We want a powered lower-body exoskeleton for the people who carry tooling and castings between our presses. Our own automation team will build and look after it, about ten a year, so they have to be able to open any joint and fix it. It has to put 40 kg of load into the floor along with its own weight, at a slow walk, in a crouch on both feet with the knees at 100°, and on one leg stepping onto a platform with the knee at 90°. People need to turn and splay their feet normally. They should be able to get in and out alone. One size is fine if it adjusts for crotch heights from 780 to 840 mm above the insole.

It runs 2 hours on a charge. Our mobile kit is 48 V, so stay with that and plan on 200 W average draw. It comes with its own parking stand and a charger case that takes our standard C13 mains leads, 100 to 240 V. Parked, it has to fit a bay 650 mm wide, 700 deep and 1,650 high; the case can sit elsewhere. Everything together stays under 75 kg. The hall is dry and indoors. There must be an emergency stop, and neither a stop nor a power cut may drop the wearer or lock their legs mid-step.

This is a premium machine: I'd rather pay for good bought-in parts than have it fail on the line. Our maker is a machining and sheet-metal shop. They can't laminate composites, and ten a year won't pay for moulds or dies.

# The design

**What one leg has to hold**

The load is 40 kg, or 392 N. I allow 38 kg for the robot, 373 N, so 765 N lands on one leg at every step. With links of 370 and 385 mm, the knee stands 189 mm off the line from hip to ankle at 60° of bend, and 267 mm at 90°. That asks 144 and 204 N·m. In a 100° crouch on both feet, with the hips over the ankles, each knee needs 383 N × 0.289 m = 111 N·m. The legs run 217 mm from the middle, so standing on one also tilts the pelvis with 765 × 0.217 = 166 N·m.

**A saddle, not cuffs**

Cuffs on thigh and shin would need both links of each leg to change length with the wearer. A saddle between the legs carries the load with nothing strapped to thigh or shin, so the links keep one length and only the saddle moves. Threads every 18 mm up the spine, with half-step holes in the saddle's cheeks, raise it by up to 90 mm in steps of 9. A five-point harness holds the wearer to the frame.

Each shoe clicks into a cycling binding above a six-axis force sensor. The sensor is the only path between shoe plate and sole plate, so it reads the wearer's foot, and that reading commands the drives.

**Three driven axes and three free ones**

Hip pitch, knee and ankle pitch are driven. Hip roll (±10°), thigh swivel (±30°) and foot roll (5° and 10°) have no drive, so that people can turn and splay their feet. Driving hip roll with the same unit would give 96 N·m, less than the 166 needed. A polyurethane block 20 mm inboard of the roll pin does it instead: 166 / 0.020 = 8.3 kN over 12 × 64 mm, about 11 MPa. Rolling a leg 10° inward also squeezes the block by about 3.5 mm, so that way the roll is not free. Whether it keeps the pelvis level, allows narrow steps and takes no lasting set must be tested before release, and its size and hardness chosen to suit.

**Torque in a narrow joint**

A motor in line with its reducer would point into the wearer's leg, or outward. Outward, the hips would be 2 × (217 + 24.5 + 136) = 755 mm wide, too much for the bay. So the motor lies parallel to the joint, behind or ahead of the wearer's leg, and a belt brings its torque across.

A belt cannot be the last stage: 96 N·m on the 39.8 mm pulley radius is 2.4 kN, far too much for a 15 mm HTD 5M belt. With an 80:1 strain wave reducer behind it, the belt pulls about 30 N before losses and pretension. The large pulley is a drum over the reducer's cover, which keeps the joint short.

The whole ratio is 3 × 50/24 × 80 = 500. A 0.13 N·m motor then gives 39 N·m continuously at 60% efficiency, and 16,000 rpm becomes 192°/s. The reducer sets the peak at 96 N·m. A 40 × 65 × 10 crossed roller bearing carries the output. All six joints share these parts except the belt, which comes in three lengths, so one small set of spares serves them all. At each end of travel a lug meets a rubber pad 4° before metal.

**Help for the knee**

The crouch's 111 N·m is beyond the drive's peak. Two nested springs in a tube beside the thigh, 11.4 N/mm together, pull a wire round a wheel of 53 mm working radius. They are compressed 32 mm with the knee straight and 0.925 mm more per degree: 19 N·m straight, 53 at 60° and 75 at 100°. The crouch then leaves the drive about 35 N·m, inside its 39, but only with the hips over the ankles, which flat soles do not allow. At 120° the wire carries 143 × 11.4 = 1.6 kN. Two long screws tie the tube's ends together, so a broken wire does not release the springs.

**Frame and foot**

At ten sets a year the links are milled from plate: housings in 6061, the harder-worked yokes in 7075, with round roots of 3 to 5 mm where the sideways moment passes. Thigh and shank are sawn tubes, 32 × 3 and 28 × 5, in slit clamps with a spring pin that sets the axes parallel. Hubs, shafts and reducer covers are turned. The pelvis is a bow milled from 40 mm plate, since a laminate is ruled out.

The sole hangs from pivots at toe and heel, under an upright outside the shoe. The front tread ends 124 mm ahead of the ankle, because 765 × 0.124 = 95 N·m is just inside the ankle drive's 96, though only with the robot at 38 kg.

The backpack is 1.5 mm 5052, laser-cut and bent, with press nuts. The charger case is 1.2 mm steel. Treads and pads are cut from sheet, and straps are sewn webbing. The stand is a telescopic steel post on a 560 × 590 × 6 plate; its top enters the saddle block and is held by a knob, because the knee springs lift the parked robot.

**Power, and losing it**

A 48 V, 10 Ah battery holds 480 Wh: 2.4 hours at 200 W, and at least 2 hours to refill at 5 A. Six servo drives sit on the hinged lid; computer, battery and contactor sit in front.

Holding brakes would lock a leg in mid-step, so there are none. A stop ramps the help down in 1 s before torque is removed. Without torque or supply, relays put each motor on a 15 ohm resistor, which damps the joint but lets it move. The springs alone carry 765 N on two legs to about 28° of bend, and somewhat further in practice, since the knees do not lift shanks and feet. Deeper than that, the wearer helps.

**Cables**

Each leg has three 8 mm motor cables, which also carry encoder signals, and one 5 mm sensor cable. They leave through one M32 gland; all but the hip's own loop under the hip motor and follow the inner side of the leg, with slack at each joint. The lid's cables loop past its hinge, so it opens 90° while connected.

**Building and opening it**

Each drive is built on the bench, then thighs, feet and whole legs. The pelvis goes on the stand and the backpack on the pelvis, and then each leg joins with one pin and two circlips, after which its polyurethane block is slid in and bonded. Cables and harness follow. The large pulley cap pulls off by hand, and the stop ring and knee wheel slip off their dowels, so a drive opens without a press.

**Check against the brief**

- Crouch at 100°, 40 kg: missed as a lasting hold; short crouches to be tested. The knee's 35 N·m assumes hips over ankles, which takes 49° at the ankle. With flat soles the ankles stop at 30° and the hips sit about 155 mm behind them. Even with the load right over the hips, each knee drive then holds 383 × 0.348 − 75 = 58 N·m and each ankle 383 × 0.155 = 59 N·m, above their continuous 39 but below their peak of 96. The rear treads end 70 mm behind the ankles, so the wearer must also lean forward to keep from tipping back. Knee and ankle drives must grow to hold at least 79 N·m continuously, which adds weight and a second set of spares. That is the knee's need, 883 / 2 × 0.348 − 75, with the robot at 50 kg: the 42 expected below plus the 8 left under the weight limit. The rear treads must reach further back, by a length to be worked out from the weighed robot's balance.
- One leg at 90°: missed. Even with the hip over the ankle the knee drive would need 134 N·m and has 96. It reaches that peak at about 63°; above that the wearer makes up the rest. The larger knee drive must peak above 213 N·m: with the ankle at its 30° stop the hips sit 320 mm behind the knee, and a 50 kg robot makes that 883 × 0.320 − 70.
- Slow walk, turning, getting in and out alone: to be tested. The heel must twist inward to release, because the ankle frame stands close outside it.
- Crotch height 780 to 840 mm: met by estimate, 769 to 859; to be confirmed on people.
- 2 hours, 48 V: met on nominal capacity, 2.4 hours. Two hours take 400 of the 480 Wh, so the battery must be replaced before it ages below 84%.
- C13 lead: met by the case's C14 inlet. 100 to 240 V: met by the charger and by the pilot lamp, which is rated for the same range, since one for 230 V may stay dark at 100 V.
- Parked size: met as drawn, 560 wide, about 611 deep and 1,458 high against 650, 700 and 1,650. The larger drives and guards must keep within that.
- Under 75 kg: budget 64 kg, to be weighed. The total may come nearer 67, with the robot at 42 instead of 38 and the stand and case at 25 instead of 26. One leg would then carry 804 N, and the toe edge would ask 100 N·m of an ankle that gives 96; at 50 kg it would ask 883 × 0.124 = 109 N·m. The larger ankle drive must cover this, and the same sum at the longer rear treads' edge. The larger drives, dampers and guards come on top of the 67 kg; whether the 8 kg left is enough for them must be summed once they are chosen.
- Emergency stop: fitted, a button on the backpack's right side. Wearers must try reaching it under load; if they cannot, it has to move forward.
- Stop and power loss: missed. On one leg at 29° the springs give 36 of the 72 N·m needed, and the wearer must take the rest; at 90° that is at least 134 N·m, enough to cause a fall. From the moment a stop or power cut begins, a hydraulic damper on each knee must slow bending while that foot carries weight, and leave straightening and a lifted leg free. It must do so without power, and be tested in mid-step. Nothing locks the legs, but the resistors hold back a joint at full speed with 44 N·m; if wearers cannot finish a step against that, the resistors need more ohms.
- Opening any joint: to be tried on the first machine; new bearings still need a press.
- Shop limits: met for the metalwork, with no moulds, dies or composite structure. Springs, circuit boards, waterjet-cut rubber and sewing need other trades.
- Cost: not costed.

Two more trade-offs: the belts run open, which suits only a dry hall, and the knee springs are meant for steps up to about 90° of bend all day, but deeper crouches only now and then. Belts and knee wires can draw in fingers or clothing, so they need screwed-on sheet guards. The larger knee reducer will not fit inside the knee wheel's 79 mm bore, so wheel and springs must be resized together, to give no less help than now and to last at the brief's 100°.

Open points, not yet in the model that follows:

- Holding up release: stronger knees and ankles, knee dampers, heel support, guards, knee wheels, spring life, hip roll blocks.

design.py (build123d, millimetres) builds the pieces and their assembly, and ends with product, the parts list, where each made piece names the folder of its shop programs. Its other words: bodies: what moves as one, the first standing still; joins: how the copies of a body hold; joints: a tree, each at 0 in the pose drawn; flexible: thin and springy; stops: copies that meet at the end of a range; couples: gears, screws, belts and cables; springs: their two ends; cables: drawn only; order: each copy with the way it comes from, and how far; show: about six seconds of the product at work; slings: cloth or cord fast to two bodies; bends: pressed aside as the other moves; carries: the load of its use; yearly: how many are made in a year; spec: the ratings, loads, sizes and flows of such a product; drives: what moves each axis; tools: tool points with their payload; tolerances: datums, sizes and fits that matter, by piece. Part 1 of 5:

FILE: design.py
"""PLL-01: a powered lower-body exoskeleton on its stand, with its supply case."""

import functools
import math
from collections import defaultdict

from build123d import *


# ---- Skeleton. +x is the robot's left, -y forward; the hip axes lie on y = 0.
LEG_X = 217  # plane of each leg
THIGH, SHANK, ANKLE_Z = 370, 385, 182
HIP_BEND, KNEE_BEND = 22.5, 29  # as parked, with the soles level
ANKLE_BEND = KNEE_BEND - HIP_BEND
HIP_Z = ANKLE_Z + THIGH * math.cos(math.radians(HIP_BEND)) + SHANK * math.cos(math.radians(ANKLE_BEND))
ANKLE_Y = SHANK * math.sin(math.radians(ANKLE_BEND)) - THIGH * math.sin(math.radians(HIP_BEND))
SWING = {"hip": (-90, 15), "knee": (0, 120), "ankle": (-30, 20)}  # of the lower link, rearward from straight, between the stops
HIP_ROLL, SWIVEL, FOOT_ROLL = 10, 30, (5, 10)  # passive axes, each way to their stops; over its sole a leg leans 5 inward and 10 outward

# ---- Threads and screws
PITCH = {3: 0.5, 4: 0.7, 5: 0.8, 6: 1, 8: 1.25}
CLEAR = {3: 3.4, 4: 4.5, 5: 5.5, 6: 6.6, 8: 9}
CAP_HEAD = {3: 5.5, 4: 7, 5: 8.5, 6: 10, 8: 13}
BUTTON_HEAD = {3: 5.7, 4: 7.6, 5: 9.5, 6: 10.5}
CLINCH = {3: (4.2, 6.3, 1.5), 5: (6.4, 8.7, 2)}  # shank, body, height
LEAD_IN, PIN_PRESS, PIN_SLIP, RACE_PRESS, SPRING_PIN = 0.5, 0.03, 0.02, 0.01, 4.5
EDGE_BREAK = 0.3  # cut edges that a hand meets: brushed off the panels, and chamfered on the pelvis bow and the stand plate; small pieces are tumbled

# ---- Drive, the same at all six joints. z points outward from the leg's plane; on a left leg +x is the rear.
BODY_R, BODY_Z, COLLAR_Z = 39, 17, 21
REDUCTION, GEARHEAD, RATED, PEAK = 80, 3, 39, 96
SPLINE_D, SPLINE_W, SPLINE_BOLTS, SPLINE_PCD = 70, 7.5, 12, 62  # strain wave cup set, size 20
SPLINE_TOP = BODY_Z + SPLINE_W
CUP_D, CUP_ROOM, CUP_END, CUP_BOSS, CUP_BORE = 50.4, 53, -4.3, 32, 16
OUTPUT_BOLTS, OUTPUT_PCD, OUTPUT_SEAT = 8, 24, -25
WAVE_TOP, WAVE_BORE = 29.2, 9
SEAL_BORE, SEAL_CORD, SEAL_STEP, SEAL_ROOM = 54, 1, 0.8, 56.4
ROLLER_D, ROLLER_OD, ROLLER_W = 40, 65, 10  # crossed roller bearing
ROLLER_FOOT = -BODY_Z - 0.15  # it stands proud, so that the retainer always nips its split ring
ROLLER_TOP, ROLLER_SHOULDER, YOKE_PILOT = ROLLER_FOOT + ROLLER_W, 47, 2
SHIM_T, SHIM_OD, NIP = 0.3, 50, 0.04  # the shim is chosen at assembly, so that hub and yoke nip the inner ring as they meet
RETAINER_T, RETAINER_BORE, RETAINER_D, RETAINER_PCD, RETAINER_BOLTS = 3, 57, 81, 71.5, 8
RETAINER_FACE = ROLLER_FOOT - RETAINER_T
# A lug on the retainer runs in a closed groove of the yoke. It meets a pad, and at the end of the swing the metal
STOP_R, STOP_W, STOP_H, STOP_ARC, STOP_PLAY = 34.5, 11, 7.5, 27, 0.3
STOP_PAD_T, STOP_PAD_ARC, STOP_PAD_LEAD = 4, 22, 4
STOP_FLOOR = RETAINER_FACE - STOP_H - STOP_PLAY
STOP_PIN, STOP_PIN_L, STOP_PIN_R = 8, 16, 44.5  # takes the lug's force into the housing, and stays there when the retainer is lifted off
YOKE_IN, YOKE_OUT, YOKE_R, YOKE_GAP = -30, RETAINER_FACE - 0.5, 43, 41
YOKE_BOSS_D, YOKE_BOSS_Z, YOKE_COVE = 60, -35, 4  # at hip and knee a boss on the inner face carries the sideways moment of standing on one leg
YOKE_BLOCK_AT, SHOULDER_COVE, KNEE_RELIEF = YOKE_GAP + YOKE_COVE, 3, 10  # that moment comes at every step, so the roots of each yoke's block and bearing shoulder are round
FLUTE_D, FLUTE_DEPTH, FLUTE_TOP, FLUTE_WAYS = 20, 2.5, 9, (285, 330, 15)  # on the knee housing, between the retainer's screws
BALL_D, BALL_OD, BALL_W, BALL_Z, BALL_FLOAT = 10, 22, 6, (30, 37), 0.1  # two 6900
COVER_Z, COVER_TOP = 27.5, BALL_Z[1] + BALL_W
KEY, KEY_L, KEY_SINK, KEY_Z = 3, 5, 1.7, (25, 46)
BELT_PITCH, BELT_W, BELT_Z, BIG_TEETH, SMALL_TEETH = 5, 15, 37.5, 50, 24  # HTD 5M
BELT_LAND, BELT_BACK, TOOTH_R, TOOTH_H, TOOTH_FOOT = 0.57, 1.2, 1.49, 2.06, 3.7
GROOVE_R, GROOVE_DEPTH, GROOVE_FLANK, GROOVE_TIP = 1.6, 2.2, 6, 0.43
BELT_TEETH = {"hip": 92, "knee": 87, "ankle": 82}
BIG_R, SMALL_R = (n * BELT_PITCH / (2 * math.pi) for n in (BIG_TEETH, SMALL_TEETH))
TEETH_Z, PULLEY_WEB, PULLEY_TOP, PULLEY_SPIGOT, PULLEY_RECESS, FLANGE_T = (29, 46), 44, 49, 70, 70, 1.5
CAP_D, SMALL_CAP_D, CAP_TOP = 85, 39, 54
# The large cap's bead snaps over an O-ring on the pulley, and comes off again with a pull of about 150 N; the small cap is pressed in
CAP_RING, CAP_CORD, CAP_RING_Z, CAP_GROOVE_D, CAP_GROOVE_Z = 68, 1.5, 47.5, 68.2, (46.4, 48.3)
CAP_BEAD_D, CAP_BORE, CAP_BEAD_Z, CAP_PLUG_L, CAP_PRESS = 70.2, 70.6, 46.8, 4, 0.04
MOTOR_WAY = {"hip": 9.5, "knee": 213, "ankle": 0}  # where the motor lies, from the rear toward the link above
MOTOR_D, GEARHEAD_L, CAN_D, CAN_L, ENCODER_L = 32, 48, 30, 74, 14
MOTOR_SHAFT, MOTOR_SHAFT_L, MOTOR_PCD, MOTOR_BOSS = 6, 26, 26, 16
ARM_W, ARM_ROOT, ARM_IN, ARM_END = 32, 56, -3, 19
PLATE_T, PLATE_SLOTS = 8, [(-x, y) for x in (28, 46) for y in (-8.5, 8.5)]
SCALE_T, SCALE_W, SCALE_ARC, SCALE_WAY = 1, 8, 142, {"hip": 47, "knee": 153, "ankle": 40}  # the angle sensor's scale on the yoke's rim
SENSOR_GAP, SENSOR_END, SENSOR_SCREWS = 0.4, 56, [(51, -4.5), (51, 4.5)]
INSIDE_R = 7  # upright inside corners of the milled links

# ---- Tubes and their clamp sockets
THIGH_TUBE, SHANK_TUBE, SOCKET_WALL, TUBE_PLAY = 32, 28, 5, 0.15
THIGH_WALL, SHANK_WALL = 3, 5
SOCKET_ROOT, SOCKET_EAR, SLIT, SLIT_SAW = 58, 7, 2, 40
SOCKET = {"knee": (THIGH_TUBE, 105, 60), "shank": (SHANK_TUBE, 105, 60), "ankle": (SHANK_TUBE, 95, 52)}  # bore; mouth and floor from the axis
CLAMP_SCREWS, CLAMP_SEAT, SLIT_RUN = (7, 18, 29), 6, 30  # from the mouth
TUBE_PIN_AT = 10  # from each tube's end: a spring pin sets the axes parallel and backs up the clamp

# ---- Hip roll hinge, in the hip drive's coordinates
FORK_SEAT, FORK_BAR, FORK_R, FORK_Y, FORK_L, FORK_LUG, FORK_CORNER = 42, 11, 13, 10, 92, 12, 7
FORK_ENDS = (FORK_Y - FORK_L / 2, FORK_Y + FORK_L / 2)
FORK_BOLTS, ROLL_PIN, ROLL_PIN_L, ROLL_BUSH = (-26, 0, 26), 12, 98, 14
CLIP_ROOT, CLIP_GROOVE, CLIP_AT = 11.5, 1.1, 1.8  # DIN 471 circlips, from the pin's ends
ROLL_Y = FORK_SEAT + FORK_BAR + FORK_R
ROLL_Z = HIP_Z + ROLL_Y
HORN_T, HORN_WEB, HORN_SEAT, HORN_LAND, HORN_ENDS = 24, (-7, 10), 3.5, 6, (FORK_ENDS[0] + FORK_LUG + 1.1, FORK_ENDS[1] - FORK_LUG - 1.1)
ROLL_SPRING, ROLL_SPRING_L, ROLL_REACH, ROLL_SQUEEZE = 12, 64, 26, 0.2
SHELF_T, SHELF_ROOT = 7, BODY_Z
WEB_COVE, LEDGE_COVE = 5, 2  # at the roots of the horn's web and ledge

# ---- Thigh: lengths from the hip axis, and the knee's helper spring
BARREL_D, BARREL_END, BARREL_FLOOR, SPINDLE_D, BUSH_OD = 44, 128, 48, 25, 28
BARREL_SAW, BARREL_SLIT = 50, 12  # the barrel is slit along its lower bush, and its screws take up the swivel's play
SWIVEL_PIN, SWIVEL_PIN_L, SWIVEL_PIN_AT, SWIVEL_ROOM = 8, 40, 89, (0.8, 0.2)  # room over and under the pin: in stance the bush's flange takes the thrust
COLLAR_D, COLLAR_FROM, COLLAR_END, COLLAR_FLOOR, COLLAR_TIE = 52, BARREL_END + (BUSH_OD - SPINDLE_D) / 2, 195, 150, 159
SPINDLE_COVE, THRUST_BUSH_EDGE = 2, 2.5  # the spindle's root lies within the bend of the bush's flange
COLLAR_NECK_R, COLLAR_NECK = 23, (141, 145)  # parts the collar from the ring above it
WHEEL_D, WHEEL_BORE, WHEEL_Z, WIRE_R, WIRE_D, WIRE_GROOVE = 112, 79, (18.5, 28.5), 53, 3, 4
WHEEL_BOLT_R, WHEEL_BOLTS, WHEEL_DOWEL_R, WHEEL_DOWELS, WHEEL_DOWEL_L = 46, (263.5, 276.5), 47, (253.5, 286.5), 20
WHEEL_WINDOW_R, WHEEL_WINDOW_W, WHEEL_WINDOWS = 45.5, 6.5, (18, 54, 90, 126, 162)
WIRE_ANCHOR, WIRE_BARREL, WIRE_STUD, WIRE_STUD_L = (205, 335), 8, 5, 20  # the wire has a barrel swaged on one end and a threaded stud on the other
WIRE_Z = sum(WHEEL_Z) / 2
SPRING_OFF = math.hypot(WIRE_R, WIRE_Z)
SPRING_TUBE, SPRING_WALL, PISTON_L, PISTON_NOSE, NUT_SINK, NUT_ROOM = 60, 1.5, 5, 16, 13, 12.5
RIB_AT, RIB_T, RIB_PLUG, BRACKET_AT, BRACKET_T, BRACKET_FLOOR, BRACKET_BOSS = 44, 8, 2, 234, 18, 8, 6
BRACKET_L = THIGH - SOCKET["knee"][1] - BRACKET_AT  # its clamp stands on the knee socket's mouth, which takes the springs' thrust
SPRING_SEAT = BRACKET_AT + BRACKET_T - BRACKET_FLOOR
# Two long screws inside the springs tie the rib to the bracket, so that the tube stays shut if the wire breaks
TIE_RODS, TIE_ROD_L, TIE_ROD_SEAT = [(0, -11.5), (0, 11.5)], 200, 245
# Two nested springs of opposite hand, 11.4 N/mm together: 19 N m with the knee straight, 36 as parked, 53 at 60 degrees and 86 at 120
# Both work at every step, and so are shot-peened and preset: 400 to 790 MPa from the parked bend to a high step, with a safety of 1.3 for millions of strokes.
KNEE_SPRING, INNER_SPRING, SPRING_FREE = (55, 5.3, 9.5), (42.5, 4.2, 12.5), 216  # outside, wire, active coils
PISTON_AT = RIB_AT + RIB_T + RIB_PLUG + 1
SPRING_ROOM = SPRING_SEAT - PISTON_AT - PISTON_L  # with the knee straight
WIRE_PER_DEGREE = math.radians(WIRE_R)
SPRING_FITTED = SPRING_ROOM - KNEE_BEND * WIRE_PER_DEGREE
SHIELD_R, SHIELD_T, SHIELD_LIP, SHIELD_SCREW, SHIELD_ENDS = 32, 1, 14, -9, (RIB_AT, BRACKET_AT + BRACKET_T)

# ---- Foot: x from its middle, y from the ankle axis, z from the floor
FOOT_X, BASE_T, TREAD_T, SOLE_T = 142, 6, 8, 6
SOLE_Z = BASE_T + TREAD_T + SOLE_T
SOLE_W, SOLE_ENDS, TREAD_Y = 120, (-182, 100), (-94, 40)  # on the front tread's edge 765 N ask 95 N m of the ankle
PIVOT_Z, BAR_Y, BAR_T, BAR_SCREWS = 34, (-137, 66), 14, (40, 58)
PIVOT_PIN, PIVOT_T, PIVOT_SCREWS = 8, 17, (-14, 14)
UPRIGHT_T, UPRIGHT_IN, UPRIGHT_SINK, WINDOW_R, UPRIGHT_SCREWS = 14, -5, 3.5, 6, [(x, -y) for x in (-9, 9) for y in (52, 70, 88)]
FOOT_DOWEL, FOOT_DOWEL_L, FOOT_DOWELS = 5, 24, [(0, -52), (0, -88)]  # carry the ankle's torque
LOAD_CELL_D, LOAD_CELL_H, LOAD_CELL_Y, LOAD_CELL_PCD = 80, 28, -35, 60
SHOE_PLATE_Z, SHOE_PLATE_T, HEEL_H = SOLE_Z + LOAD_CELL_H, 6, 24
BINDING_SCREWS, HEEL_SCREWS = [(-14, -110), (14, -110)], [(-14, 45), (14, 45)]
BINDING_T, CLEAT_T, CLEAT_LIP, CLEAT_ENDS, CLEAT_SCREWS = 7, 7, 3, (-138, -80), [(0, -124), (-16, -94), (16, -94)]  # three-bolt road cleat
SHOE_PLATE_W, GUARD_T, GUARD_L, GUARD_Z, GUARD_SCREWS = 80, 4, 80, (42, 58, 76), (-22, 22)  # the arch guard stays below the shoe, which twists over it
HEEL_ENDS, HEEL_PAD, HEEL_PAD_T, HEEL_LOCKS = (30, 90), (-22, 40, 22, 84), 8, (-15, 15)
# y, half width, underside, top, shift toward the big toe
SHOE_ROWS = [(76, 10, 100, 150, 0), (70, 24, 88, 166, 0), (50, 33, 84, 170, 0), (10, 36, 84, 160, 0), (-30, 39, 80, 172, 0), (-70, 44, 72, 158, 1),
             (-108, 47, 69, 134, 2), (-146, 43, 72, 119, 4), (-174, 32, 77, 114, 6), (-189, 19, 83, 109, 7), (-194, 8, 90, 103, 7)]

# ---- Pelvis, spine and saddle
BOW_Z, BOW_Y, BOW_INNER, BOW_FRONT = (1000, 1040), (122, 160), 188, 14
BOW_OUTER, BOW_KNEES = LEG_X + HORN_WEB[0], (128, 52)
HORN_SCREWS = [(y, z) for y in (26, 44) for z in (1009, 1031)]
HORN_DOWEL, HORN_DOWEL_L, HORN_DOWELS = 6, 28, [(20, 1020), (48, 1020)]  # carry the hip's torque
SPINE_W, SPINE_Y, SPINE_FOOT, HEAD_Z = 50, (142, 162), 682, 928
HEAD_BOLTS, SPINE_SCREWS = [(-14, 132), (14, 132)], [(x, z) for x in (-14, 14) for z in (936, 952, 968)]
SPINE_PLATE_W, SPINE_PLATE_T, SPINE_R = 54, 3, 2
SADDLE_STEP, SADDLE_STEPS, CHEEK_T, CHEEK_TOP, CHEEK_ROW = 18, 5, 3, 805, 694
CHEEK_ROWS, SPINE_ROWS = ([CHEEK_ROW + SADDLE_STEP * k for k in range(count)] for count in (4, 4 + SADDLE_STEPS))
CHEEK_SCREWS, CHEEK_X = [(12, 690), (12, 707), (27, 690), (27, 707), (76, 707), (94, 690), (94, 707)], 12
BLOCK_W, BLOCK_Y, BLOCK_STEP, BLOCK_TOP, SADDLE_BOLTS, CROTCH_Z = 56, (2, 102), 717, 756, (79, 95), 735
SADDLE_PLATE_END, SADDLE_PLATE_SCREWS = 66, [(y, 745) for y in (14, 34, 54)]
DOCK_DEPTH, DOCK_FUNNEL, DOCK_KNOB_Z = 20, 6, 695  # the drives bend the knees to set the robot on its post, and straighten them to lift it clear
SADDLE_ROWS = [(118, 22, 805, 826, 0), (108, 56, 792, 836, 0), (80, 74, 784, 838, 0), (45, 68, 786, 834, 0), (5, 42, 790, 829, 0), (-40, 26, 792, 826, 0), (-90, 21, 790, 826, 0), (-114, 15, 792, 822, 0), (-122, 6, 800, 814, 0)]
BACK_POST_W, BACK_POST_T, BACK_POST_TOP, BACK_POST_SCREWS = 30, 18, 1290, (1010, 1028)
BACK_PLATE_Z, BACK_PLATE_H, BACK_PLATE_T, BACK_PLATE_X = 1262, 32, 8, 35
BACK_YOKE_T, BACK_YOKE_SCREW_Z = 8, 1110
PAD_T, PAD_Z = 4, (955, 1058)

# ---- Harness
WEB_W, WEB_T, WEB_R = 50, 2, 12
FRONT_Y, FRONT_T, WAIST_Z, FRONT_FOLD, FRONT_TAIL, TAIL_LEAN = -14, 2, 971, 936, 44, 45
ANCHOR_X, ANCHOR_Z, STRAP_LEAN, STRAP_L = 88, 1380, 8.5, 324
BUCKLE_W, BUCKLE_T, BUCKLE_L, BUCKLE_BITE = 58, 12, 62, 8
FOLD_BACK = {"shoulder": 68, "waist": 70, "crotch": 52}  # each tab of the front piece goes round its buckle's bar, and is box-stitched back so far
DOUBLED, BUCKLE_TURN = 6.5, 5  # each strap turns in the ladder lock of its buckle, and its spare length runs back through a slider
SPARE = {"shoulder": 255, "waist": 165, "crotch": 165}  # the belt closes on girths from 770 to 1150
ANCHOR_W, ANCHOR_T, ANCHOR_R, ANCHOR_HOLES, SPACER_D, HEM = 30, 5, 2, (-13, 13), 10, 75  # a strap's end is sewn round its anchor bar
FRONT_X, FRONT_TOP, WAIST_X = 62, 998, 66

# ---- Backpack
SHEET, BEND_R, VENT_R = 1.5, 1.5, 2
PACK_X, PACK_Y, PACK_Z, PACK_KNEES = 170, (BOW_Y[0], 313), (1065, 1425), (1103, 1388)
FRONT_SCREWS, DECK_SCREWS, POST_ROWS = [(141, z) for z in (1085, 1235, 1385)], [(168, 1410), (240, 1410)], (1118, 1243, 1372)
DECK_TAB_X, DECK_TAB_Z, DECK_TAB_PITCH = 44, 1404, 18
POST, POST_Z, LID_LOCK_Z = 12, (1108, 1382), 1220
PAN_X, PAN_BACK, PAN_RISE, PAN_BOLTS = 146, 262, 52, [(x, 145) for x in (-110, -45, 45, 110)]
PAN_SCREWS, GLANDS, GLAND_D, TETHER_AT = [(x, 1076) for x in (-125, -60, 60, 125)], [(-95, 195), (95, 195)], 32, (45, 232)
ROOF_POSTS, ROOF_GAP = [(x, y) for x in (-135, 135) for y in (152, 246)], 30
FAN_AT, FAN, FAN_T, FAN_HOLES = (-60, 205), 80, 25, 71.5
SIDE_BOND = (278, 1362)  # the right side's bonding screw, for an antistatic lead
STOP_AT, START_AT, STOP_HOLE, START_HOLE = (178, 1092), (178, 1130), 22.3, 16.2  # 22 mm and 16 mm panel devices
PORTS = [(190, 1360, 32, 40, 8), (175, 1268, 58, 30, 8), (274, 1266, 28, 15, 1.5)]
HINGE_X, HINGE_HOLES, HINGE_ROW = 97, (-14, 14), 15
TRAY_T, TRAY_GAP, BOARD_GAP, UNIT_FOOT, UNIT_EDGE = 4, 10, 8, 4, 7
SWITCH_AT = (0, 200)  # under the pan
LID_OPENS, STAY_W, STAY_X, STAY_Y, STAY_Z = 90, 15, -143, 212, 1348  # the stay's screws in the deck and on the lid's tray
TRAY_POSTS = [(x, z) for x in (-121, 121) for z in (1136, 1241, 1315, 1375)]
LID_SHIFT, LID_POSTS = 20, [(x, z) for x in (-120, 0, 120) for z in (1132, 1227)]
# bought units: width, height, depth, and where they stand on their tray
FRONT_UNITS = {"Battery": (220, 110, 75, [(0, 1153)]), "Computer": (150, 138, 68, [(85, 1321)]), "Logic converter": (64, 50, 25, [(-32, 1278)]),
               "Contactor": (40, 46, 50, [(-92, 1278)]), "Sensor amplifier": (64, 26, 40, [(-36, 1229), (36, 1229)])}
LID_UNITS = {"Servo drive": (36, 76, 55, [(42 * k - 105, 1176) for k in range(6)]), "Braking resistor": (120, 30, 16, [(0, 1338)]),
             "Stop resistor": (40, 76, 16, [(-103, 1276), (103, 1276)])}
STOP_BOARD, STOP_BOARD_AT, FUSE_BOARD, FUSE_BOARD_AT, BOARD_T, BOARD_EDGE = (120, 80), (-54, 1352), (150, 70), (0, 1276), 1.6, 5
# keyed plugs on the boards, from each board's middle; no two on the stop board are alike
STOP_PLUGS = {"supply": (-44, -30), "amplifiers": (-30, -30), "precharge": (-10, -29), "contactor": (14, -29), "start": (29, -30), "stop": (42, -30), "computer": (-38, 30), "drives": (24, 31), "fan": (40, 31)}
FUSE_INLET, FUSE_OUTLETS = (0, 24), [(22 * k - 55, -26) for k in range(6)]

# ---- Stand
BASE_W, BASE_Y, BASE_R, POST_Y = 560, (-273, 317), 25, 48
STAND_FOOT_D, STAND_PCD, STAND_SOCKET_Z, STAND_NECK_R, STAND_NECK_Z = 105, 82, 70, 26, (14, 42)
OUTER_TUBE, OUTER_WALL, OUTER_TOP, INNER_TUBE, INNER_WALL, INNER_Z = 42, 3, 470, 35, 2.5, (310, SPINE_FOOT + DOCK_DEPTH)  # 35 mm loudspeaker pole
POST_PLAY = 0.5  # room for the tubes' tolerance and paint
POST_STEP, POST_STOP_Z = 40, 262  # a pin through the outer post catches the inner one just below its lowest setting
DOG_D, DOG_L, DOG_HOLE = 6, 4, 6.5  # both knobs end in a peg that enters the inner post, since the knee springs lift the parked robot with 470 N
STAND_RING_D, STAND_COLLAR_Z, STAND_RING_H, KNOB_Z = 54, (440, 496), 26, 482

# ---- Supply case: x along its front, y to its back
CASE_AT, CASE_TURN = (168, -425), -68.7
CASE_W, CASE_D, CASE_Z, CASE_T = 435, 333, (20, 150), 1.2
CASE_FEET = [(x, y) for x in (28, CASE_W - 28) for y in (28, CASE_D - 28)]
CASE_SCREWS, SUPPLY_AT, SUPPLY_SIZE = [(70, 32), (CASE_D - 70, 32)], (205, 190), (253, 135, 48)
INLET_AT, OUTLET_AT, BREAKER_AT, LAMP_AT = (33, 56), (352, 58), (400, 72), (400, 127)
EARTH_AT, BOND_AT, COVER_STUD = (62, 92), (100, 60), (28, 128)


# ======================================================================== features
LOW = (Align.CENTER, Align.CENTER, Align.MIN)
CUT = Mode.SUBTRACT
SIDE = Plane.YZ  # sketch (y, z), along +x
FRONT = Plane.XZ  # sketch (x, z), along -y


def polar(r, angle):
    return r * math.cos(math.radians(angle)), r * math.sin(math.radians(angle))


def circle_of(pcd, count, first=0):
    return [polar(pcd / 2, first + 360 * k / count) for k in range(count)]


def spun(points, angle):
    return [tuple(Vector(p).rotate(Axis.Z, angle))[:2] for p in points]


def outline(corners):
    """A face through corners (x, y) or (x, y, radius)."""
    with BuildSketch(mode=Mode.PRIVATE) as sketch:
        area = sum(a[0] * b[1] - b[0] * a[1] for a, b in zip(corners, corners[1:] + corners[:1]))
        Polygon(*[c[:2] for c in (corners if area > 0 else corners[::-1])], align=None)
        for c in corners:
            if len(c) > 2 and c[2]:
                fillet(sketch.vertices().sort_by_distance((c[0], c[1], 0))[0], c[2])
    return sketch.sketch


def oblong(x0, y0, x1, y1, r=0):
    return outline([(x0, y0, r), (x1, y0, r), (x1, y1, r), (x0, y1, r)])


def disc(d, at=(0, 0), seam=0):
    return Sketch() + Face(Wire.make_circle(d / 2)).moved(Location((*at, 0), (0, 0, seam)))


def eased(sketch, r=INSIDE_R):
    """The sketch with its inside corners rounded for the cutter."""
    face = sketch.clean().face()
    inner = [v for v in face.outer_wire().vertices() if sum(face.is_inside(Vector(v) + Vector(polar(0.3, 15 * k + 7))) for k in range(24)) > 13]
    return face.fillet_2d(r, inner)


def slab(sketch, a, b, plane=Plane.XY, mode=Mode.ADD):
    """Extrudes a sketch from a to b along the plane's normal."""
    extrude([f.moved(plane.offset(a).location) for f in sketch.faces()], amount=b - a, dir=plane.z_dir, mode=mode)


def turned(profile, plane=Plane.XY, mode=Mode.ADD):
    """Revolves a profile of (radius, height) about the plane's normal."""
    revolve(outline(profile).face().moved(plane.location * Plane.XZ.location), Axis(plane.origin, plane.z_dir), mode=mode)


def holes(d, spots, a, b, plane=Plane.XY, mode=CUT):
    """Round holes from a to b along the plane's normal."""
    with Locations(*[plane.location * Pos(x, y, min(a, b)) for x, y in spots]):
        Cylinder(d / 2, abs(b - a), align=LOW, mode=mode)


def tapped(m, spots, a, b, plane=Plane.XY):
    """Blind threads from the face at a to b, with the tap drill three pitches deeper."""
    holes(m, spots, a, b, plane)
    holes(round(m - PITCH[m], 1), spots, b, b + math.copysign(3 * PITCH[m], b - a), plane)


def countersunk(m, spots, a, b, plane=Plane.XY):
    """Holes for ISO 10642 screws whose heads lie in the face at a."""
    sink = math.copysign((2.24 * m - CLEAR[m]) / 2, b - a)
    for x, y in spots:
        turned([(0, a), (1.12 * m, a), (CLEAR[m] / 2, a + sink), (CLEAR[m] / 2, b), (0, b)], Plane(plane.location * Pos(x, y)), CUT)


def seat(d, a, b, plane=Plane.XY):
    """A bore from its mouth at a to its shoulder at b, with a lead-in."""
    turned([(0, a), (d / 2 + LEAD_IN, a), (d / 2, a + math.copysign(LEAD_IN, b - a)), (d / 2, b), (0, b)], plane, CUT)


def beside(path, by):
    """The corners of a line that runs so far to the left of the path, each with the way it turns."""
    points = [Vector(p[:2]) for p in path]
    normals = [(b - a).normalized().cross(Vector(0, 0, -1)) for a, b in zip(points, points[1:])]
    return [(*tuple(p + (before + after) * (by / (1 + before.dot(after))))[:2], before.cross(after).Z) for p, before, after in zip(points, normals[:1] + normals, normals + normals[-1:])]


def band(path, t, r):
    """The section of a strip of thickness t that follows the path; its inside radius is r, unless a corner has its own."""
    sides = [[(x, y, 0 if abs(turn) < 1e-6 else (*p, r)[2] + t * (turn * side < 0)) for p, (x, y, turn) in zip(path, beside(path, side * t / 2))] for side in (1, -1)]
    return outline(sides[0] + sides[1][::-1])


def turned_back(path, by, length):
    """The path of a strap, which at its end turns and runs back for that length, so far to its left."""
    back = [Vector(p[:2]) for p in beside(path, by)][::-1]
    path = [*path[:-1], (*path[-1], 2), (back[0].X, back[0].Y, 2)]
    for a, b in zip(back, back[1:]):
        if (b - a).length >= length:
            return [*path, tuple(a + (b - a).normalized() * length)[:2]]
        path.append((b.X, b.Y))
        length -= (b - a).length


def panel(sketch, a, b, plane=Plane.XY, edge=0):
    """A flat of sheet from a to b, with its rim broken by edge on both sides."""
    with BuildPart(mode=Mode.PRIVATE) as flat:
        slab(sketch, a, b)
        if edge:
            chamfer(flat.edges().filter_by(Plane.XY), edge)
    add(flat.part.moved(plane.location))


def openings(spots, w, length, r, a, b, plane=Plane.XY, edge=0):
    """Upright slots or windows through the sheet that lies between a and b, with their rims broken by edge."""
    with BuildPart(mode=Mode.PRIVATE) as punch:
        slab(oblong(-w / 2, -length / 2, w / 2, length / 2, r), a, b)
        if edge:
            mouth = oblong(-w / 2 - edge, -length / 2 - edge, w / 2 + edge, length / 2 + edge, r + edge)
            extrude(mouth.moved(Pos(0, 0, a)), amount=edge, dir=(0, 0, 1), taper=45)
            mirror(about=Plane.XY.offset((a + b) / 2))
    add([punch.part.moved(plane.location * Pos(x, y)) for x, y in spots], mode=CUT)


def flange_plane(at, out, up, angle, t=SHEET, r=BEND_R):
    """The outside of a flange whose bend starts at a point on the outside of a sheet: y runs out along it, z into the metal."""
    start = Plane(at, x_dir=Vector(out).cross(Vector(up)), z_dir=up)
    return Plane(start.location * Pos(0, 0, t + r) * Rot(angle, 0, 0) * Pos(0, 0, -t - r))


def flange(at, out, up, angle, width, shape, t=SHEET, r=BEND_R, edge=0):
    """Adds a bend of that width, and the flange beyond it."""
    start = Plane(at, x_dir=Vector(out).cross(Vector(up)), z_dir=up)
    plane, section = flange_plane(at, out, up, angle, t, r), oblong(-width / 2, 0, width / 2, t).face()
    section = section.chamfer_2d(edge, edge, section.vertices()) if edge else section
    revolve(section.moved(start.location * Plane.XZ.location), Axis(start.origin + start.z_dir * (t + r), start.x_dir), angle)
    panel(shape, 0, t, plane, edge)
    if edge:  # the bend runs on through the broken rims of both flats
        slab(section, 0, edge, Plane(start.location * Plane.XZ.location))
        slab(section, -edge, 0, Plane(plane.location * Plane.XZ.location))
    return plane


def tab(width, length, cut=0, r=0):
    """A flange's outline, with its far corners cut back or rounded."""
    return outline([(-width / 2, 0), (width / 2, 0), (width / 2 - cut, length, r), (cut - width / 2, length, r)])


def slots(spots, w, length):
    """Upright vent slots."""
    one = oblong(-w / 2, -length / 2, w / 2, length / 2, VENT_R).face()
    return Sketch([one.moved(Pos(x, y)) for x, y in spots])


def lofted(rows, grow=0.0, full=2.7):
    """A smooth body along y through rows of (y, half width, underside, top, shift)."""
    rings = []
    for y, half, low, top, shift in rows:
        spots = [[math.copysign(abs(v) ** (2 / full), v) for v in polar(1, 22.5 * k)] for k in range(16)]
        points = [(u * (half + grow) * (1 - 0.12 * (v + 1) / 2) - shift, y, (low + top) / 2 + v * ((top - low) / 2 + grow)) for u, v in spots]
        rings.append(Wire([Edge.make_spline([Vector(p) for p in points], periodic=True, parameters=list(range(17)))]))
    return Solid.make_loft(rings)


def corners_of(w, h, at=(0, 0)):
    return [(at[0] + x * w / 2, at[1] + y * h / 2) for x in (-1, 1) for y in (-1, 1)]


def mirrored(part):
    with BuildPart() as other:
        add(part.mirror(Plane.YZ))
    return other.part


def belt_span(joint):
    """The centre distance at which that joint's stock belt is tight."""
    span = 120
    for _ in range(8):
        lean = math.asin((BIG_R - SMALL_R) / span)
        span = (BELT_TEETH[joint] * BELT_PITCH - BIG_R * (math.pi + 2 * lean) - SMALL_R * (math.pi - 2 * lean)) / (2 * math.cos(lean))
    return span


def stop_way(joint):
    """The stop lug stands opposite the lower link at the middle of its swing."""
    return 90 + sum(SWING[joint]) / 2


def stop_reach(joint):
    """How far the centres of the lug's round ends get from the top of the yoke."""
    return (SWING[joint][1] - SWING[joint][0]) / 2 + STOP_ARC


def pad_way(joint):
    """Where each pad begins, from the top of the yoke."""
    return stop_reach(joint) + math.degrees(STOP_W / 2 / STOP_R) - STOP_PAD_LEAD


def stop_arc(first, last, width):
    """A round-ended arc on the stop's circle."""
    r, middle = width / 2, (first + last) / 2
    tips = [Vector(polar(STOP_R, a)) + Vector(polar(r, a + turn)) for a, turn in ((last, 90), (first, -90))]
    p = [*(polar(STOP_R + r, a) for a in (first, middle, last)), tips[0], *(polar(STOP_R - r, a) for a in (last, middle, first)), tips[1]]
    return Sketch() + Face(Wire([Edge.make_three_point_arc(p[k], p[k + 1], p[(k + 2) % 8]) for k in (0, 2, 4, 6)]))


def toothed(teeth):
    """The section of an HTD 5M pulley: round grooves with leaning flanks and rounded tips."""
    rim = teeth * BELT_PITCH / (2 * math.pi) - BELT_LAND
    centre, along, across = Vector(rim - GROOVE_DEPTH + GROOVE_R, 0), Vector(polar(1, GROOVE_FLANK)), Vector(polar(1, GROOVE_FLANK + 90))
    start = centre + across * (GROOVE_R + GROOVE_TIP)
    tip = start + along * (math.sqrt(start.dot(along) ** 2 - start.length ** 2 + (rim - GROOVE_TIP) ** 2) - start.dot(along))
    half = [centre + across * GROOVE_R, tip - across * GROOVE_TIP, tip + (tip.normalized() - across).normalized() * GROOVE_TIP, tip.normalized() * rim]
    other = [Vector(p.X, -p.Y) for p in half[::-1]]
    corners = [*other, centre - Vector(GROOVE_R, 0), *half, Vector(polar(rim, 180 / teeth)), other[0].rotate(Axis.Z, 360 / teeth)]
    edges = []
    for k in range(teeth):
        p = [c.rotate(Axis.Z, 360 * k / teeth) for c in corners]
        edges += [Edge.make_three_point_arc(*p[0:3]), Edge.make_line(*p[2:4]), Edge.make_three_point_arc(*p[3:6]), Edge.make_line(*p[5:7]), Edge.make_three_point_arc(*p[6:9]), Edge.make_three_point_arc(*p[8:11])]
    return Sketch() + Face(Wire(edges))


def rocker_depth(gap, half, angle):
    """How far a flat of that half width hangs below its pivot if its edge meets a face at that angle."""
    return (gap - half * math.sin(math.radians(angle))) / math.cos(math.radians(angle))


# ======================================================================== housings and yokes
def clamp_spots(tube, mouth, way):
    return [(tube / 2 + 5, way * (mouth - back)) for back in CLAMP_SCREWS]


def slit_path(bore, mouth, way, saw=SLIT_SAW, run=SLIT_RUN):
    """Where the slitting saw's centre starts and ends."""
    x = bore / 2 - 3 + saw / 2
    return (x, way * (mouth + saw / 2 + 2)), (x, way * (mouth - run))


def slit(start, end, saw, spots, reach):
    """A clamp's slit, and the holes of the screws across it."""
    slab(disc(saw, end) + oblong(start[0] - saw / 2, end[1], start[0] + saw / 2, start[1]), -SLIT / 2, SLIT / 2, mode=CUT)
    holes(9.5, spots, CLAMP_SEAT, reach)
    holes(CLEAR[5], spots, 0, CLAMP_SEAT)
    holes(5, spots, -reach, 0)


def clamp(tube, mouth, floor, way, reach):
    """The bore, slit, screws and pin hole of a tube clamp that opens toward way (+y or -y)."""
    seat(tube + TUBE_PLAY, -way * mouth, -way * floor, FRONT)
    slit(*slit_path(tube, mouth, way), SLIT_SAW, clamp_spots(tube, mouth, way), reach)
    holes(SPRING_PIN, [(0, way * (floor + TUBE_PIN_AT))], -reach, reach)


def eared(r):
    """A round section with a clamping ear at the rear."""
    tip, ear = r + SOCKET_EAR, 8
    touch = polar(r, math.degrees(math.atan2(ear, tip) + math.acos(r / math.hypot(tip, ear))))
    return disc(2 * r) + outline([(0, 0), (touch[0], -touch[1]), (tip, -ear, 3), (tip, ear, 3), touch])


def socket(name, way):
    tube, mouth, floor = SOCKET[name]
    r = tube / 2 + SOCKET_WALL
    slab(eared(r), -way * SOCKET_ROOT, -way * mouth, FRONT)
    clamp(tube, mouth, floor, way, r + 1)


@functools.cache
def housing(joint):
    """A left drive housing: reducer and bearing seats, motor arm, and the end of the link above."""
    way, span = MOTOR_WAY[joint], belt_span(joint)
    neck = {"hip": [(0, 0), (30, -10), (FORK_ENDS[1], 6), (FORK_ENDS[1], FORK_SEAT, 4), (FORK_ENDS[0], FORK_SEAT, 4), (FORK_ENDS[0], 0)],
            "knee": [(0, 0), (22, 0), (22, 44), (29, 55), (29, SOCKET_ROOT), (-22, SOCKET_ROOT), (-22, 51), (-48, 26, 12), (-48, -20)],
            "ankle": [(20, 0), (20, 44), (27, 55), (27, SOCKET_ROOT), (-20, SOCKET_ROOT), (-20, 0)]}[joint]
    arm = oblong(0, -ARM_W / 2, span - ARM_END, ARM_W / 2, 3).rotate(Axis.Z, way)
    with BuildPart() as part:
        slab(eased(disc(2 * BODY_R, seam=90) + outline(neck) + arm), -BODY_Z, BODY_Z)
        holes(2 * BODY_R - 1, [(0, 0)], BODY_Z, COLLAR_Z, mode=Mode.ADD)
        root = ARM_ROOT + {"hip": 10, "knee": 4, "ankle": 0}[joint]
        slab(oblong(root, -ARM_W, span, ARM_W).rotate(Axis.Z, way), -BODY_Z, ARM_IN, mode=CUT)
        seat(SPLINE_D, COLLAR_Z, BODY_Z)  # strain wave reducer, 70 H7
        holes(SEAL_ROOM, [(0, 0)], BODY_Z - SEAL_STEP, BODY_Z)
        holes(CUP_ROOM, [(0, 0)], -BODY_Z, BODY_Z)
        seat(ROLLER_OD, -BODY_Z, ROLLER_TOP)  # crossed roller bearing, 65 H7
        tapped(3, circle_of(SPLINE_PCD, SPLINE_BOLTS), BODY_Z, BODY_Z - 10.5)
        tapped(3, circle_of(RETAINER_PCD, RETAINER_BOLTS, stop_way(joint) + 180 / RETAINER_BOLTS), -BODY_Z, 10.5 - BODY_Z)
        holes(STOP_PIN - PIN_PRESS, [polar(STOP_PIN_R, stop_way(joint))], -BODY_Z, RETAINER_FACE + STOP_PIN_L + 1.5)
        tapped(3, spun(SENSOR_SCREWS, way), -BODY_Z, 9 - BODY_Z)
        tapped(4, spun([(span + x, y) for x, y in PLATE_SLOTS], way), BODY_Z, BODY_Z - 10)
        if joint == "hip":
            tapped(6, [(FORK_Y + x, 0) for x in FORK_BOLTS], -FORK_SEAT, 11 - FORK_SEAT, FRONT)
        else:
            socket(joint, 1)
        if joint == "knee":
            holes(FLUTE_D, [polar(BODY_R - FLUTE_DEPTH + FLUTE_D / 2, a) for a in FLUTE_WAYS], -BODY_Z, FLUTE_TOP)
    return part.part


def make_left_hip_housing():
    return housing("hip")


def make_right_hip_housing():
    return mirrored(housing("hip"))


def make_left_knee_housing():
    return housing("knee")


def make_right_knee_housing():
    return mirrored(housing("knee"))


def make_left_ankle_housing():
    return housing("ankle")


def make_right_ankle_housing():
    return mirrored(housing("ankle"))


def yoke_disc(joint, neck, boss_neck=None):
    """The round inner plate of a yoke: bearing pilot, bolt circle, and on its hidden side the stop's groove with a pocket for a pad at each end."""
    shoulder, play = ROLLER_FOOT - SHIM_T + NIP, math.degrees(STOP_PLAY / STOP_R)
    slab(eased(disc(2 * YOKE_R, seam=270) + neck), YOKE_IN, YOKE_OUT)
    turned([(0, YOKE_IN), (RETAINER_BORE / 2, YOKE_IN), (RETAINER_BORE / 2, YOKE_OUT), (SHIM_OD / 2, YOKE_OUT, SHOULDER_COVE), (SHIM_OD / 2, shoulder),
            (ROLLER_D / 2, shoulder), (ROLLER_D / 2, YOKE_PILOT - BODY_Z), (0, YOKE_PILOT - BODY_Z)])
    for reach, floor in ((stop_reach(joint) - play, STOP_FLOOR), (pad_way(joint) + STOP_PAD_ARC - play, YOKE_OUT - STOP_PAD_T)):
        slab(stop_arc(90 - reach, 90 + reach, STOP_W + 2 * STOP_PLAY), floor, YOKE_OUT, mode=CUT)
    if boss_neck:
        slab(eased(disc(YOKE_BOSS_D, seam=270) + boss_neck), YOKE_BOSS_Z, YOKE_IN)
    holes(35, [(0, 0)], YOKE_BOSS_Z, OUTPUT_SEAT)
    holes(CLEAR[5], circle_of(OUTPUT_PCD, OUTPUT_BOLTS), OUTPUT_SEAT, 0)


def block_cove(first, last):
    """The round root of a yoke's block, along x."""
    slab(oblong(-YOKE_BLOCK_AT, YOKE_OUT, -YOKE_GAP, YOKE_OUT + YOKE_COVE) - disc(2 * YOKE_COVE, (-YOKE_GAP, YOKE_OUT + YOKE_COVE)), first, last, SIDE)


NECK_HALF = 20
YOKE_NECK = [(-NECK_HALF, -YOKE_GAP - 6), (NECK_HALF, -YOKE_GAP - 6), (NECK_HALF, 0), (-NECK_HALF, 0)]


HIP_BLOCK, HIP_EAR = BARREL_D / 2 + 1, BARREL_D / 2 + SOCKET_EAR
BARREL_SCREWS, BARREL_SAW_PATH = clamp_spots(BARREL_D - 2 * SOCKET_WALL, BARREL_END, -1), slit_path(BUSH_OD, BARREL_END, -1, BARREL_SAW, BARREL_SLIT)


@functools.cache
def make_left_hip_yoke():
    half, flank, rib = HIP_BLOCK, polar(YOKE_R - 0.5, -32), polar(YOKE_BOSS_D / 2, -8)
    swing = polar(SWIVEL_PIN / 2, SWIVEL)[0] + polar(SWIVEL_PIN_L / 2 - 0.6, SWIVEL)[1]
    with BuildPart() as part:
        slab(outline([(-half, YOKE_BOSS_Z), (HIP_EAR, YOKE_BOSS_Z), (HIP_EAR, half, 14), (-half, half, 14)]), YOKE_BLOCK_AT, SOCKET_ROOT, FRONT)
        yoke_disc("hip", outline([(HIP_EAR, -52), flank, (-flank[0], flank[1]), (-half, -52)]), outline([(HIP_EAR, -52), rib, (-rib[0], rib[1]), (-half, -52)]))
        block_cove(-half, HIP_EAR)
        slab(eared(BARREL_D / 2), SOCKET_ROOT, BARREL_END, FRONT)
        seat(BUSH_OD, BARREL_END, BARREL_FLOOR, FRONT)  # two wrapped bushes, 28 H7
        slit(*BARREL_SAW_PATH, BARREL_SAW, BARREL_SCREWS, half)
        for side in (1, -1):  # flats, and the slot in which the swivel pin swings
            slab(oblong(-half, -SWIVEL_PIN_AT - 11, half, 11 - SWIVEL_PIN_AT), side * 19, side * half, mode=CUT)
        slab(oblong(-swing, -SWIVEL_PIN_AT - SWIVEL_PIN / 2 - SWIVEL_ROOM[1], swing, SWIVEL_PIN / 2 + SWIVEL_ROOM[0] - SWIVEL_PIN_AT, 4), -half, half, mode=CUT)
    return part.part


def make_right_hip_yoke():
    return mirrored(make_left_hip_yoke())


WHEEL_BOLT_SPOTS, WHEEL_DOWEL_SPOTS = [polar(WHEEL_BOLT_R, a) for a in WHEEL_BOLTS], [polar(WHEEL_DOWEL_R, a) for a in WHEEL_DOWELS]
KNEE_RELIEF_AT = (KNEE_RELIEF / 2 - YOKE_BLOCK_AT, YOKE_OUT + KNEE_RELIEF / 2)


@functools.cache
def make_left_knee_yoke():
    block = [(20, -YOKE_GAP), (20, -50, INSIDE_R), (27, -56), (27, -SOCKET_ROOT), (-20, -SOCKET_ROOT), (-20, -YOKE_GAP)]
    with BuildPart() as part:
        slab(outline(block), YOKE_BOSS_Z, WHEEL_Z[0])
        yoke_disc("knee", outline(YOKE_NECK), outline(YOKE_NECK))
        holes(KNEE_RELIEF, [KNEE_RELIEF_AT], -NECK_HALF, NECK_HALF, SIDE)  # the block carries the wheel close to the housing, so its round root is let in
        tapped(4, WHEEL_BOLT_SPOTS, WHEEL_Z[0], WHEEL_Z[0] - 12)
        holes(FOOT_DOWEL - PIN_PRESS, WHEEL_DOWEL_SPOTS, WHEEL_Z[1] - WHEEL_DOWEL_L - 1.5, WHEEL_Z[0])
        socket("shank", -1)
    return part.part


def make_right_knee_yoke():
    return mirrored(make_left_knee_yoke())

def make_ankle_yoke():
    flank = polar(YOKE_R - 0.5, -45)  # the neck widens into the plate
    with BuildPart() as part:
        slab(oblong(-NECK_HALF, -SOCKET_ROOT, NECK_HALF, -YOKE_BLOCK_AT), YOKE_IN, UPRIGHT_IN)
        yoke_disc("ankle", outline([(NECK_HALF, -SOCKET_ROOT), flank, (-flank[0], flank[1]), (-NECK_HALF, -SOCKET_ROOT)]))
        block_cove(-NECK_HALF, NECK_HALF)
        slab(outline([(NECK_HALF, -YOKE_BLOCK_AT), (NECK_HALF, -98, 8), (-NECK_HALF, -98, 8), (-NECK_HALF, -YOKE_BLOCK_AT)]), -16, UPRIGHT_IN)
        holes(5, UPRIGHT_SCREWS, YOKE_IN, 0)
        holes(FOOT_DOWEL - PIN_PRESS, FOOT_DOWELS, YOKE_IN, 0)
    return part.part


# ======================================================================== inside of a drive
def ring_profile(r0, r1, z0, z1, c=0.3):
    return [(r0 + c, z0), (r1 - c, z0), (r1, z0 + c), (r1, z1 - c), (r1 - c, z1), (r0 + c, z1), (r0, z1 - c), (r0, z0 + c)]


HUB_END, PILOT_R, HUB_R = YOKE_PILOT - BODY_Z, CUP_BORE / 2 - 0.01, ROLLER_D / 2 + RACE_PRESS
OUTPUT_HUB = [(4, HUB_END), (ROLLER_D / 2 - LEAD_IN, HUB_END), (HUB_R, HUB_END + LEAD_IN), (HUB_R, ROLLER_TOP), (ROLLER_SHOULDER / 2, ROLLER_TOP), (ROLLER_SHOULDER / 2, CUP_END - 0.8),
              (CUP_BOSS / 2, CUP_END - 0.8), (CUP_BOSS / 2, CUP_END), (PILOT_R, CUP_END), (PILOT_R, -1), (PILOT_R - LEAD_IN, -0.5), (4, -0.5)]


def make_output_hub():
    with BuildPart() as part:
        turned(OUTPUT_HUB)
        holes(CLEAR[5], circle_of(OUTPUT_PCD, OUTPUT_BOLTS), HUB_END, 0)
    return part.part


NUT_RING = [(4, 0), (16, 0), (17, 1), (17, 5.5), (16.5, 6), (4, 6)]


def make_nut_ring():
    with BuildPart() as part:
        turned(NUT_RING)
        holes(5, circle_of(OUTPUT_PCD, OUTPUT_BOLTS), 0, 6)
    return part.part


RETAINER_SCREWS = circle_of(RETAINER_PCD, RETAINER_BOLTS, 180 / RETAINER_BOLTS)
LUG_SCREWS, RING_SCREWS = RETAINER_SCREWS[::RETAINER_BOLTS - 1], RETAINER_SCREWS[1:-1]


def make_bearing_retainer():
    """Its lug holds 450 N m, at which the reducer's teeth jump."""
    with BuildPart() as part:
        slab(eased(disc(RETAINER_D, seam=180) + disc(16, (STOP_PIN_R, 0), 180)) - disc(RETAINER_BORE, seam=180), 0, RETAINER_T)
        slab(stop_arc(-STOP_ARC, STOP_ARC, STOP_W), -STOP_H, 0)
        holes(STOP_PIN + PIN_SLIP, [(STOP_PIN_R, 0)], 0, RETAINER_T)
        countersunk(3, RING_SCREWS, 0, RETAINER_T)
        countersunk(3, LUG_SCREWS, -STOP_H, RETAINER_T)
    return part.part


def make_stop_pad():
    with BuildPart() as part:
        slab(stop_arc(-1, STOP_PAD_ARC, STOP_W) & oblong(0, 0, YOKE_R, YOKE_R), -STOP_PAD_T / 2, STOP_PAD_T / 2)
    return part.part


RACE_R, LOOSE_RACE_R, LOOSE_RACE_Z = (BALL_OD - RACE_PRESS) / 2, (BALL_OD + RACE_PRESS) / 2, BALL_Z[0] + BALL_W + BALL_FLOAT
INPUT_COVER = [(SPLINE_D / 2 + LEAD_IN, COLLAR_Z + 0.3), (BODY_R - 0.5, COLLAR_Z + 0.3), (BODY_R - 0.5, COVER_Z - 0.5), (BODY_R - 1, COVER_Z), (27.5, COVER_Z), (27.5, 29), (17, 29), (15, 31),
               (15, COVER_TOP), (RACE_R + LEAD_IN, COVER_TOP), (RACE_R, COVER_TOP - LEAD_IN), (RACE_R, BALL_Z[1]), (9.7, BALL_Z[1]), (9.7, LOOSE_RACE_Z), (LOOSE_RACE_R, LOOSE_RACE_Z),
               (LOOSE_RACE_R, BALL_Z[0]), (12, BALL_Z[0] - 1), (12, 26), (CUP_ROOM / 2, 26), (CUP_ROOM / 2, SPLINE_TOP + SEAL_STEP), (SEAL_ROOM / 2, SPLINE_TOP + SEAL_STEP), (SEAL_ROOM / 2, SPLINE_TOP),
               (SPLINE_D / 2, SPLINE_TOP), (SPLINE_D / 2, COLLAR_Z + 0.3 + LEAD_IN)]


def make_input_cover():
    with BuildPart() as part:
        turned(INPUT_COVER)
        holes(CLEAR[3], circle_of(SPLINE_PCD, SPLINE_BOLTS), SPLINE_TOP, COVER_Z)
    return part.part


SHAFT_ENDS, STUB_R, PULLEY_SEAT = (BODY_Z + 0.2, PULLEY_TOP - 0.2), WAVE_BORE / 2 - 0.01, COVER_TOP  # the end screw clamps pulley, inner rings and spacer against the shaft's collar
INPUT_SHAFT = [(0, SHAFT_ENDS[0]), (STUB_R - 0.4, SHAFT_ENDS[0]), (STUB_R, SHAFT_ENDS[0] + 0.4), (STUB_R, WAVE_TOP), (6.5, WAVE_TOP), (6.5, BALL_Z[0]), (BALL_D / 2, BALL_Z[0]), (BALL_D / 2, PULLEY_SEAT - 0.7),
               (STUB_R, PULLEY_SEAT - 0.3), (STUB_R, SHAFT_ENDS[1] - 0.4), (STUB_R - 0.4, SHAFT_ENDS[1]), (0, SHAFT_ENDS[1])]


def make_input_shaft():
    with BuildPart() as part:
        turned(INPUT_SHAFT)
        tapped(3, [(0, 0)], SHAFT_ENDS[0], SHAFT_ENDS[0] + 8)
        tapped(3, [(0, 0)], SHAFT_ENDS[1], SHAFT_ENDS[1] - 8)
        for z, run_out in zip(KEY_Z, (0, 3)):  # DIN 6885 keyseats
            slab(oblong(-KEY / 2, z - KEY_L / 2, KEY / 2, z + KEY_L / 2 + run_out, 1.4), WAVE_BORE / 2 - KEY_SINK, WAVE_BORE, SIDE, CUT)
    return part.part


TIP_R, KEYWAY_TO = BIG_R - BELT_LAND, WAVE_BORE / 2 + 1.4


def pulley_profile(rim):
    r, root, (low, high) = PULLEY_SPIGOT / 2, CAP_GROOVE_D / 2, CAP_GROOVE_Z
    return [(WAVE_BORE / 2, PULLEY_SEAT), (6.5, PULLEY_SEAT), (6.5, PULLEY_WEB), (PULLEY_RECESS / 2, PULLEY_WEB), (PULLEY_RECESS / 2, TEETH_Z[0]), (rim, TEETH_Z[0]), (rim, TEETH_Z[1]), (r, TEETH_Z[1]),
            (r, low), (root, low), (root, high), (r, high), (r, PULLEY_TOP - 0.3), (r - 0.3, PULLEY_TOP), (WAVE_BORE / 2, PULLEY_TOP)]


def make_joint_pulley():
    with BuildPart() as part:
        slab(toothed(BIG_TEETH), TEETH_Z[0], PULLEY_TOP)  # HTD 5M pulley bar
        turned(pulley_profile(TIP_R + 1), mode=Mode.INTERSECT)
        holes(16, circle_of(44, 6, 30), PULLEY_SEAT, PULLEY_TOP)
        slab(oblong(0, -KEY / 2, KEYWAY_TO, KEY / 2), PULLEY_SEAT, PULLEY_TOP, mode=CUT)
    return part.part


CAP_R, BEAD_R = CAP_BORE / 2, CAP_BEAD_D / 2
JOINT_CAP = [(0, CAP_TOP), (24, CAP_TOP), (CAP_D / 2 - 3, 52), (CAP_D / 2, 49.5), (CAP_D / 2, TEETH_Z[1] + 0.2), (BEAD_R + 0.4, TEETH_Z[1] + 0.2), (BEAD_R, CAP_BEAD_Z - 0.2), (BEAD_R, CAP_BEAD_Z),
             (CAP_R, CAP_BEAD_Z), (CAP_R, PULLEY_TOP), (8, PULLEY_TOP), (8, 52.5), (0, 52.5)]


def make_joint_cap():
    with BuildPart() as part:
        turned(JOINT_CAP)
    return part.part


SMALL_TOP, PLUG_R = TEETH_Z[1] + FLANGE_T, (MOTOR_SHAFT + CAP_PRESS) / 2
PULLEY_CAP = [(0, SMALL_TOP - CAP_PLUG_L), (2.7, SMALL_TOP - CAP_PLUG_L), (PLUG_R, SMALL_TOP - CAP_PLUG_L + LEAD_IN), (PLUG_R, SMALL_TOP), (SMALL_CAP_D / 2, SMALL_TOP),
              (SMALL_CAP_D / 2, 49.5), (SMALL_CAP_D / 2 - 3, 52), (9, 53), (0, 53)]


def make_pulley_cap():
    with BuildPart() as part:
        turned(PULLEY_CAP)
    return part.part


def make_motor_plate():
    with BuildPart() as part:
        slab(eased(disc(38, seam=180) + oblong(-53, -ARM_W / 2, 0, ARM_W / 2, 3)), 0, PLATE_T)
        holes(MOTOR_BOSS + 0.1, [(0, 0)], 0, PLATE_T)
        holes(CLEAR[3], circle_of(MOTOR_PCD, 4, 45), 0, PLATE_T)
        holes(6.5, circle_of(MOTOR_PCD, 4, 45), PLATE_T - 3.5, PLATE_T)
        with BuildSketch():
            with Locations(*PLATE_SLOTS):
                SlotCenterToCenter(4, CLEAR[4])  # belt tension
        extrude(amount=PLATE_T, mode=CUT)
    return part.part


# ======================================================================== hip hinge and thigh
def make_hip_fork():
    """Along x, with the hinge on the x axis and the spring's shelf toward +y. Turned end for end it serves the other hip."""
    end, foot = FORK_L / 2, -FORK_R - FORK_BAR
    section = [(-FORK_R, foot), (SHELF_ROOT, foot), (SHELF_ROOT, -FORK_R - SHELF_T), (ROLL_REACH, -FORK_R - SHELF_T), (ROLL_REACH, -FORK_R), (FORK_R, -FORK_R),
               (FORK_R, FORK_R, FORK_CORNER), (-FORK_R, FORK_R, FORK_CORNER)]
    with BuildPart() as part:
        slab(outline(section), -end, end, SIDE)
        slab(oblong(FORK_LUG - end, -FORK_R, end - FORK_LUG, FORK_R), -FORK_R, FORK_R, FRONT, CUT)
        holes(ROLL_PIN, [(0, 0)], -end, end, SIDE)  # 12 H7, reamed through both lugs
        holes(CLEAR[6], [(x, 0) for x in FORK_BOLTS], foot, -FORK_R)
        holes(11, [(x, 0) for x in FORK_BOLTS], -FORK_R - 6.5, -FORK_R)
        for k in range(9):  # a row of small triangles, up and down in turn, along the outer side
            x, z, up = 8.6 * (k - 4), -FORK_R - FORK_BAR / 2, (-1) ** k
            slab(outline([(x - 7, z - 3.8 * up, 1.2), (x + 7, z - 3.8 * up, 1.2), (x, z + 4.4 * up, 1.2)]), FORK_R, FORK_R - 2, FRONT, CUT)
    return part.part


def make_roll_spring():
    """Polyurethane of 55 Shore D"""
    with BuildPart() as part:
        slab(oblong(-ROLL_SPRING / 2, -ROLL_SPRING / 2, ROLL_SPRING / 2, ROLL_SPRING / 2), -ROLL_SPRING_L / 2, ROLL_SPRING_L / 2, SIDE)
    return part.part


HORN_FOOT = ROLL_Z - rocker_depth(FORK_R, HORN_T / 2 - HORN_LAND, HIP_ROLL)
HORN_STEP, HORN_LEDGE = ROLL_Z + 11, ROLL_Z - FORK_R + ROLL_SPRING - ROLL_SQUEEZE


@functools.cache
def make_left_pelvis_horn():
    """Its ledge bears on the roll spring. At each end of the roll one of the two slanted lands of its underside lies flat on the fork."""
    (front, back), edge = HORN_ENDS, ROLL_Z - rocker_depth(FORK_R, HORN_T / 2, HIP_ROLL)
    half, ledge = [(HORN_T / 2 - HORN_LAND, HORN_FOOT), (HORN_T / 2, edge)], [(-HORN_T / 2, HORN_LEDGE, LEDGE_COVE), (-ROLL_REACH, HORN_LEDGE), (-ROLL_REACH, HORN_STEP)]
    with BuildPart() as part:
        slab(outline([(front, ROLL_Z), (back, ROLL_Z), (back, ROLL_Z + 26, 8), (54, ROLL_Z + 26, 2), (54, BOW_Z[1], 4), (BOW_FRONT - 8, BOW_Z[1], 12), (front, HORN_STEP)]), HORN_WEB[0], HORN_T / 2, SIDE)
        slab(oblong(HORN_WEB[1], HORN_STEP, ROLL_REACH, BOW_Z[1] + WEB_COVE, WEB_COVE), -BOW_Y[0], -front, FRONT, CUT)
        slab(outline([(-x, z) for x, z in half] + ledge + [(HORN_T / 2, HORN_STEP)] + half[::-1]), -back, -front, FRONT)
        holes(ROLL_BUSH, [(0, ROLL_Z)], -front, -back, FRONT)  # flanged bushes, 14 H7
        holes(CLEAR[6], HORN_SCREWS, *HORN_WEB, SIDE)
        holes(11, HORN_SCREWS, HORN_SEAT, HORN_WEB[1], SIDE)
        holes(HORN_DOWEL - PIN_PRESS, HORN_DOWELS, *HORN_WEB, SIDE)
    return part.part


def make_right_pelvis_horn():
    return mirrored(make_left_pelvis_horn())


SPINDLE_R = SPINDLE_D / 2 - 0.02
